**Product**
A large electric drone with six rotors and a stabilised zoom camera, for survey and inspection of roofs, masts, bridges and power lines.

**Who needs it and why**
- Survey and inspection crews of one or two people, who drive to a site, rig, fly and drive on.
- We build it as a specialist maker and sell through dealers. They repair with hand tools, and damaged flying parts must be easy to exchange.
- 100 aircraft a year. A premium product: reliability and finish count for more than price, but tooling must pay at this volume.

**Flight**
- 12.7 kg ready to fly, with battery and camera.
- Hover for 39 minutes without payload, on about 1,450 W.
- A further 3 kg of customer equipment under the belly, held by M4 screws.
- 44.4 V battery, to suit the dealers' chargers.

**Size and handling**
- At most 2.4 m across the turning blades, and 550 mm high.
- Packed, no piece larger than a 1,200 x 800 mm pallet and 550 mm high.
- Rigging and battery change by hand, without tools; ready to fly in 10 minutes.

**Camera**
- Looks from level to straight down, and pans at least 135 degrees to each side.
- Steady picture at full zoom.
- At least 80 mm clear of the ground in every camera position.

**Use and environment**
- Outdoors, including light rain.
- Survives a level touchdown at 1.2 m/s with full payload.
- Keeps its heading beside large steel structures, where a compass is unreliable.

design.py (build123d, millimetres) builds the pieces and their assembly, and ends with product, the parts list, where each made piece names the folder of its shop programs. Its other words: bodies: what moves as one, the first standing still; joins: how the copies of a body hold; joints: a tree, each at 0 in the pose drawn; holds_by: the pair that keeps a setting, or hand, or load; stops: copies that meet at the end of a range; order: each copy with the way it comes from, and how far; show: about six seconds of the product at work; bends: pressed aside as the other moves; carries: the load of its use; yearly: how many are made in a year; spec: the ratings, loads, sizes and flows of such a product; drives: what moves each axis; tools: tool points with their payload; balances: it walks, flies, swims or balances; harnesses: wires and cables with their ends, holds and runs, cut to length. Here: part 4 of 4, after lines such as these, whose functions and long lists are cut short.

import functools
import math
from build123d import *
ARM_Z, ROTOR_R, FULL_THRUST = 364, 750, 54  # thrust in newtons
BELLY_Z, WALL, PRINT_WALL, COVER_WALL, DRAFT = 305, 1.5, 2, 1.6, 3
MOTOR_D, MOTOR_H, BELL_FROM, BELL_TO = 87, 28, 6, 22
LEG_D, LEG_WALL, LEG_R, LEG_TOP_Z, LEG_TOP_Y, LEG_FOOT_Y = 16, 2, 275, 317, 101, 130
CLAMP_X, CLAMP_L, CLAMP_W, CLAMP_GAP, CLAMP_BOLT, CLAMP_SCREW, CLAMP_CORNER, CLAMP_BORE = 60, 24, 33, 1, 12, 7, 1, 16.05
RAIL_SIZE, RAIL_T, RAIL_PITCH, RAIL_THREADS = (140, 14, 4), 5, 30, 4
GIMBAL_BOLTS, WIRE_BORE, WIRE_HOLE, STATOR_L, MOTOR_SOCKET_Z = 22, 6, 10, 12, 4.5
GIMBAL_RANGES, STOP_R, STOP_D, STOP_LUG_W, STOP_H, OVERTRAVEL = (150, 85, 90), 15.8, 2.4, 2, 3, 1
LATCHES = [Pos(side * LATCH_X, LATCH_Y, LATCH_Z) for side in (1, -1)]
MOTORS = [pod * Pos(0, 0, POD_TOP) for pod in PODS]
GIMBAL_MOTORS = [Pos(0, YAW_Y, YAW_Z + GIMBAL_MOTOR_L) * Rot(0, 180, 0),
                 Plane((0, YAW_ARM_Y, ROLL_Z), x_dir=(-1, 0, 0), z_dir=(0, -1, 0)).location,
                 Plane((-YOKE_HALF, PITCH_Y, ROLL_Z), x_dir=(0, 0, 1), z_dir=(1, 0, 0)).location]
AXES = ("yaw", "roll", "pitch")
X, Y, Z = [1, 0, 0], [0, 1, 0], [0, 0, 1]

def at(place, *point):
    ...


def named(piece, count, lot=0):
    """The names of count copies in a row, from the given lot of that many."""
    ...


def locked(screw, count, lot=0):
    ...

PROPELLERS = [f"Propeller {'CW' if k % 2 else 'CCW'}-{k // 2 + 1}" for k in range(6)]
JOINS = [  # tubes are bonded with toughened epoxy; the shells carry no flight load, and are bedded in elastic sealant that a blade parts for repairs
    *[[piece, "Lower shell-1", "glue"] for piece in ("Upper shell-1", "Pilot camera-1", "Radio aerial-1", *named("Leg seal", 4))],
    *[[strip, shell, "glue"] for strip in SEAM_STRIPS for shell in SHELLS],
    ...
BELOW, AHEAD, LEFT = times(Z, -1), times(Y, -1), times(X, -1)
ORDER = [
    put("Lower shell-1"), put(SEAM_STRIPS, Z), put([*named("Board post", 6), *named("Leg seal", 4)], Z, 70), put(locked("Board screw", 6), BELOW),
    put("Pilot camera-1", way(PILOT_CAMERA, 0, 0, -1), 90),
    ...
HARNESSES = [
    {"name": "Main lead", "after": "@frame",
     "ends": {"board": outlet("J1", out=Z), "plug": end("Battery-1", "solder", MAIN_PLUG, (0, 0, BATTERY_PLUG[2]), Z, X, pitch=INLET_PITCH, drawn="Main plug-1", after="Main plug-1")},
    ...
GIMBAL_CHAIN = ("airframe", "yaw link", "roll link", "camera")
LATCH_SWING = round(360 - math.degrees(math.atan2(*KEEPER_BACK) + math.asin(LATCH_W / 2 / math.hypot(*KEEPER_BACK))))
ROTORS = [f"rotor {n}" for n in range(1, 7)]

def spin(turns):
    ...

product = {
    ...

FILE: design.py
    "bodies": {
        "airframe": ["Lower shell-1"],
        **{rotor: [f"Motor bell-{k + 1}", f"Motor magnets-{k + 1}", f"Motor circlip-{k + 1}", PROPELLERS[k], f"Propeller cap-{k + 1}",
                   *locked("Cap screw", 4, k)] for k, rotor in enumerate(ROTORS)},
        "yaw link": ["Gimbal rotor-1", *named("Gimbal stop", 2), "Yaw arm-1", "Wire bush-1", "Gimbal stator-2", *named("Gimbal bearing", 2, 1), *locked("Rotor screw", 4), *locked("Stator screw", 4, 1)],
        "roll link": ["Gimbal rotor-2", *named("Gimbal stop", 2, 1), "Yoke-1", "Wire bush-2", "Gimbal stator-3", "Idler outer ring-1", *named("Gimbal bearing", 2, 2),
                      *locked("Rotor screw", 4, 1), *locked("Stator screw", 4, 2)],
        "camera": ["Gimbal rotor-3", *named("Gimbal stop", 2, 2), "Camera case-1", "Zoom camera-1", "Camera cover-1", "Lens hood-1", "Lens window-1", "Pivot spacer-1",
                   "Idler inner ring-1", *locked("Pivot screw", 1), *locked("Rotor screw", 4, 2), *locked("Camera screw", 2), *named("Camera cover screw", 4)],
        "latch 1": ["Cover latch-1"], "latch 2": ["Cover latch-2"]},
    "joins": JOINS,
    "joints": [
        *[{"name": rotor, "type": "hinge", "on": "airframe", "moves": rotor, "at": at(motor, 0, 0, MOTOR_H / 2), "axis": Z} for rotor, motor in zip(ROTORS, MOTORS)],
        *[{"name": name, "type": "hinge", "on": on, "moves": moves, "at": at(motor, 0, 0, STATOR_L), "axis": axis, "range": [-limit, limit]}
          for name, on, moves, motor, axis, limit in zip(AXES, GIMBAL_CHAIN, GIMBAL_CHAIN[1:], GIMBAL_MOTORS, (Z, Y, X), GIMBAL_RANGES)],
        *[{"name": f"latch {n}", "type": "hinge", "on": "airframe", "moves": f"latch {n}", "at": at(latch, 0, 0, 0), "axis": axis, "range": [0, LATCH_SWING],
           "holds_by": [f"Latch wave washer-{n}", f"Cover latch-{n}"]} for n, latch, axis in zip((1, 2), LATCHES, (Z, BELOW))]],
    "stops": [{"joint": f"latch {n}", "at": angle, "between": [f"Cover latch-{n}", "Cover-1"]} for n in (1, 2) for angle in (0, LATCH_SWING)],
    "bends": [[latch, "Cover-1"] for latch in named("Cover latch", 2)],
    "drives": [
        *[{"joint": rotor, "by": [f"Motor stator-{n}", f"Motor bell-{n}"], "rated": 1.2, "peak": 2.3, "speed": 22800} for n, rotor in enumerate(ROTORS, 1)],
        *[{"joint": axis, "by": [f"Gimbal stator-{n}", f"Gimbal rotor-{n}"], "rated": 0.12, "peak": 0.25, "speed": 90} for n, axis in enumerate(AXES, 1)]],
    "tools": [{"on": "Payload rail-1", "at": [0, -LEG_TOP_Y - CLAMP_BOLT, BELLY_Z - RAIL_T], "payload_kg": 3}],
    "balances": True,
    "harnesses": HARNESSES,
    "order": ORDER,
    "show": [
        {"move": spin(1), "seconds": 1, "steady": True},
        {"move": {**spin(4), "yaw": -80, "pitch": 35}, "seconds": 1.2, "steady": True},
        {"move": {**spin(9), "yaw": 80, "pitch": 35, "roll": 25}, "seconds": 2, "steady": True},
        {"move": {**spin(12), "yaw": 0, "pitch": 90, "roll": -25}, "seconds": 1.2, "steady": True},
        {"move": {**spin(15), "yaw": 0, "pitch": 0, "roll": 0}, "seconds": 1.2, "steady": True}],
    "carries": [{"on": named("Payload rail", 2), "newtons": 30}],
    "spec": {"grams": 12700, "volts": 44.4, "watts": 1450, "run_hours": 0.65, "use": "outdoor", "rpm": 2350,  # power, time and speed are estimates for hovering at this mass
             "loads": [{"on": f"Motor stator-{n}", "newtons": FULL_THRUST, "way": Z, "at": at(motor, 0, 0, 0)} for n, motor in enumerate(MOTORS, 1)]},
}
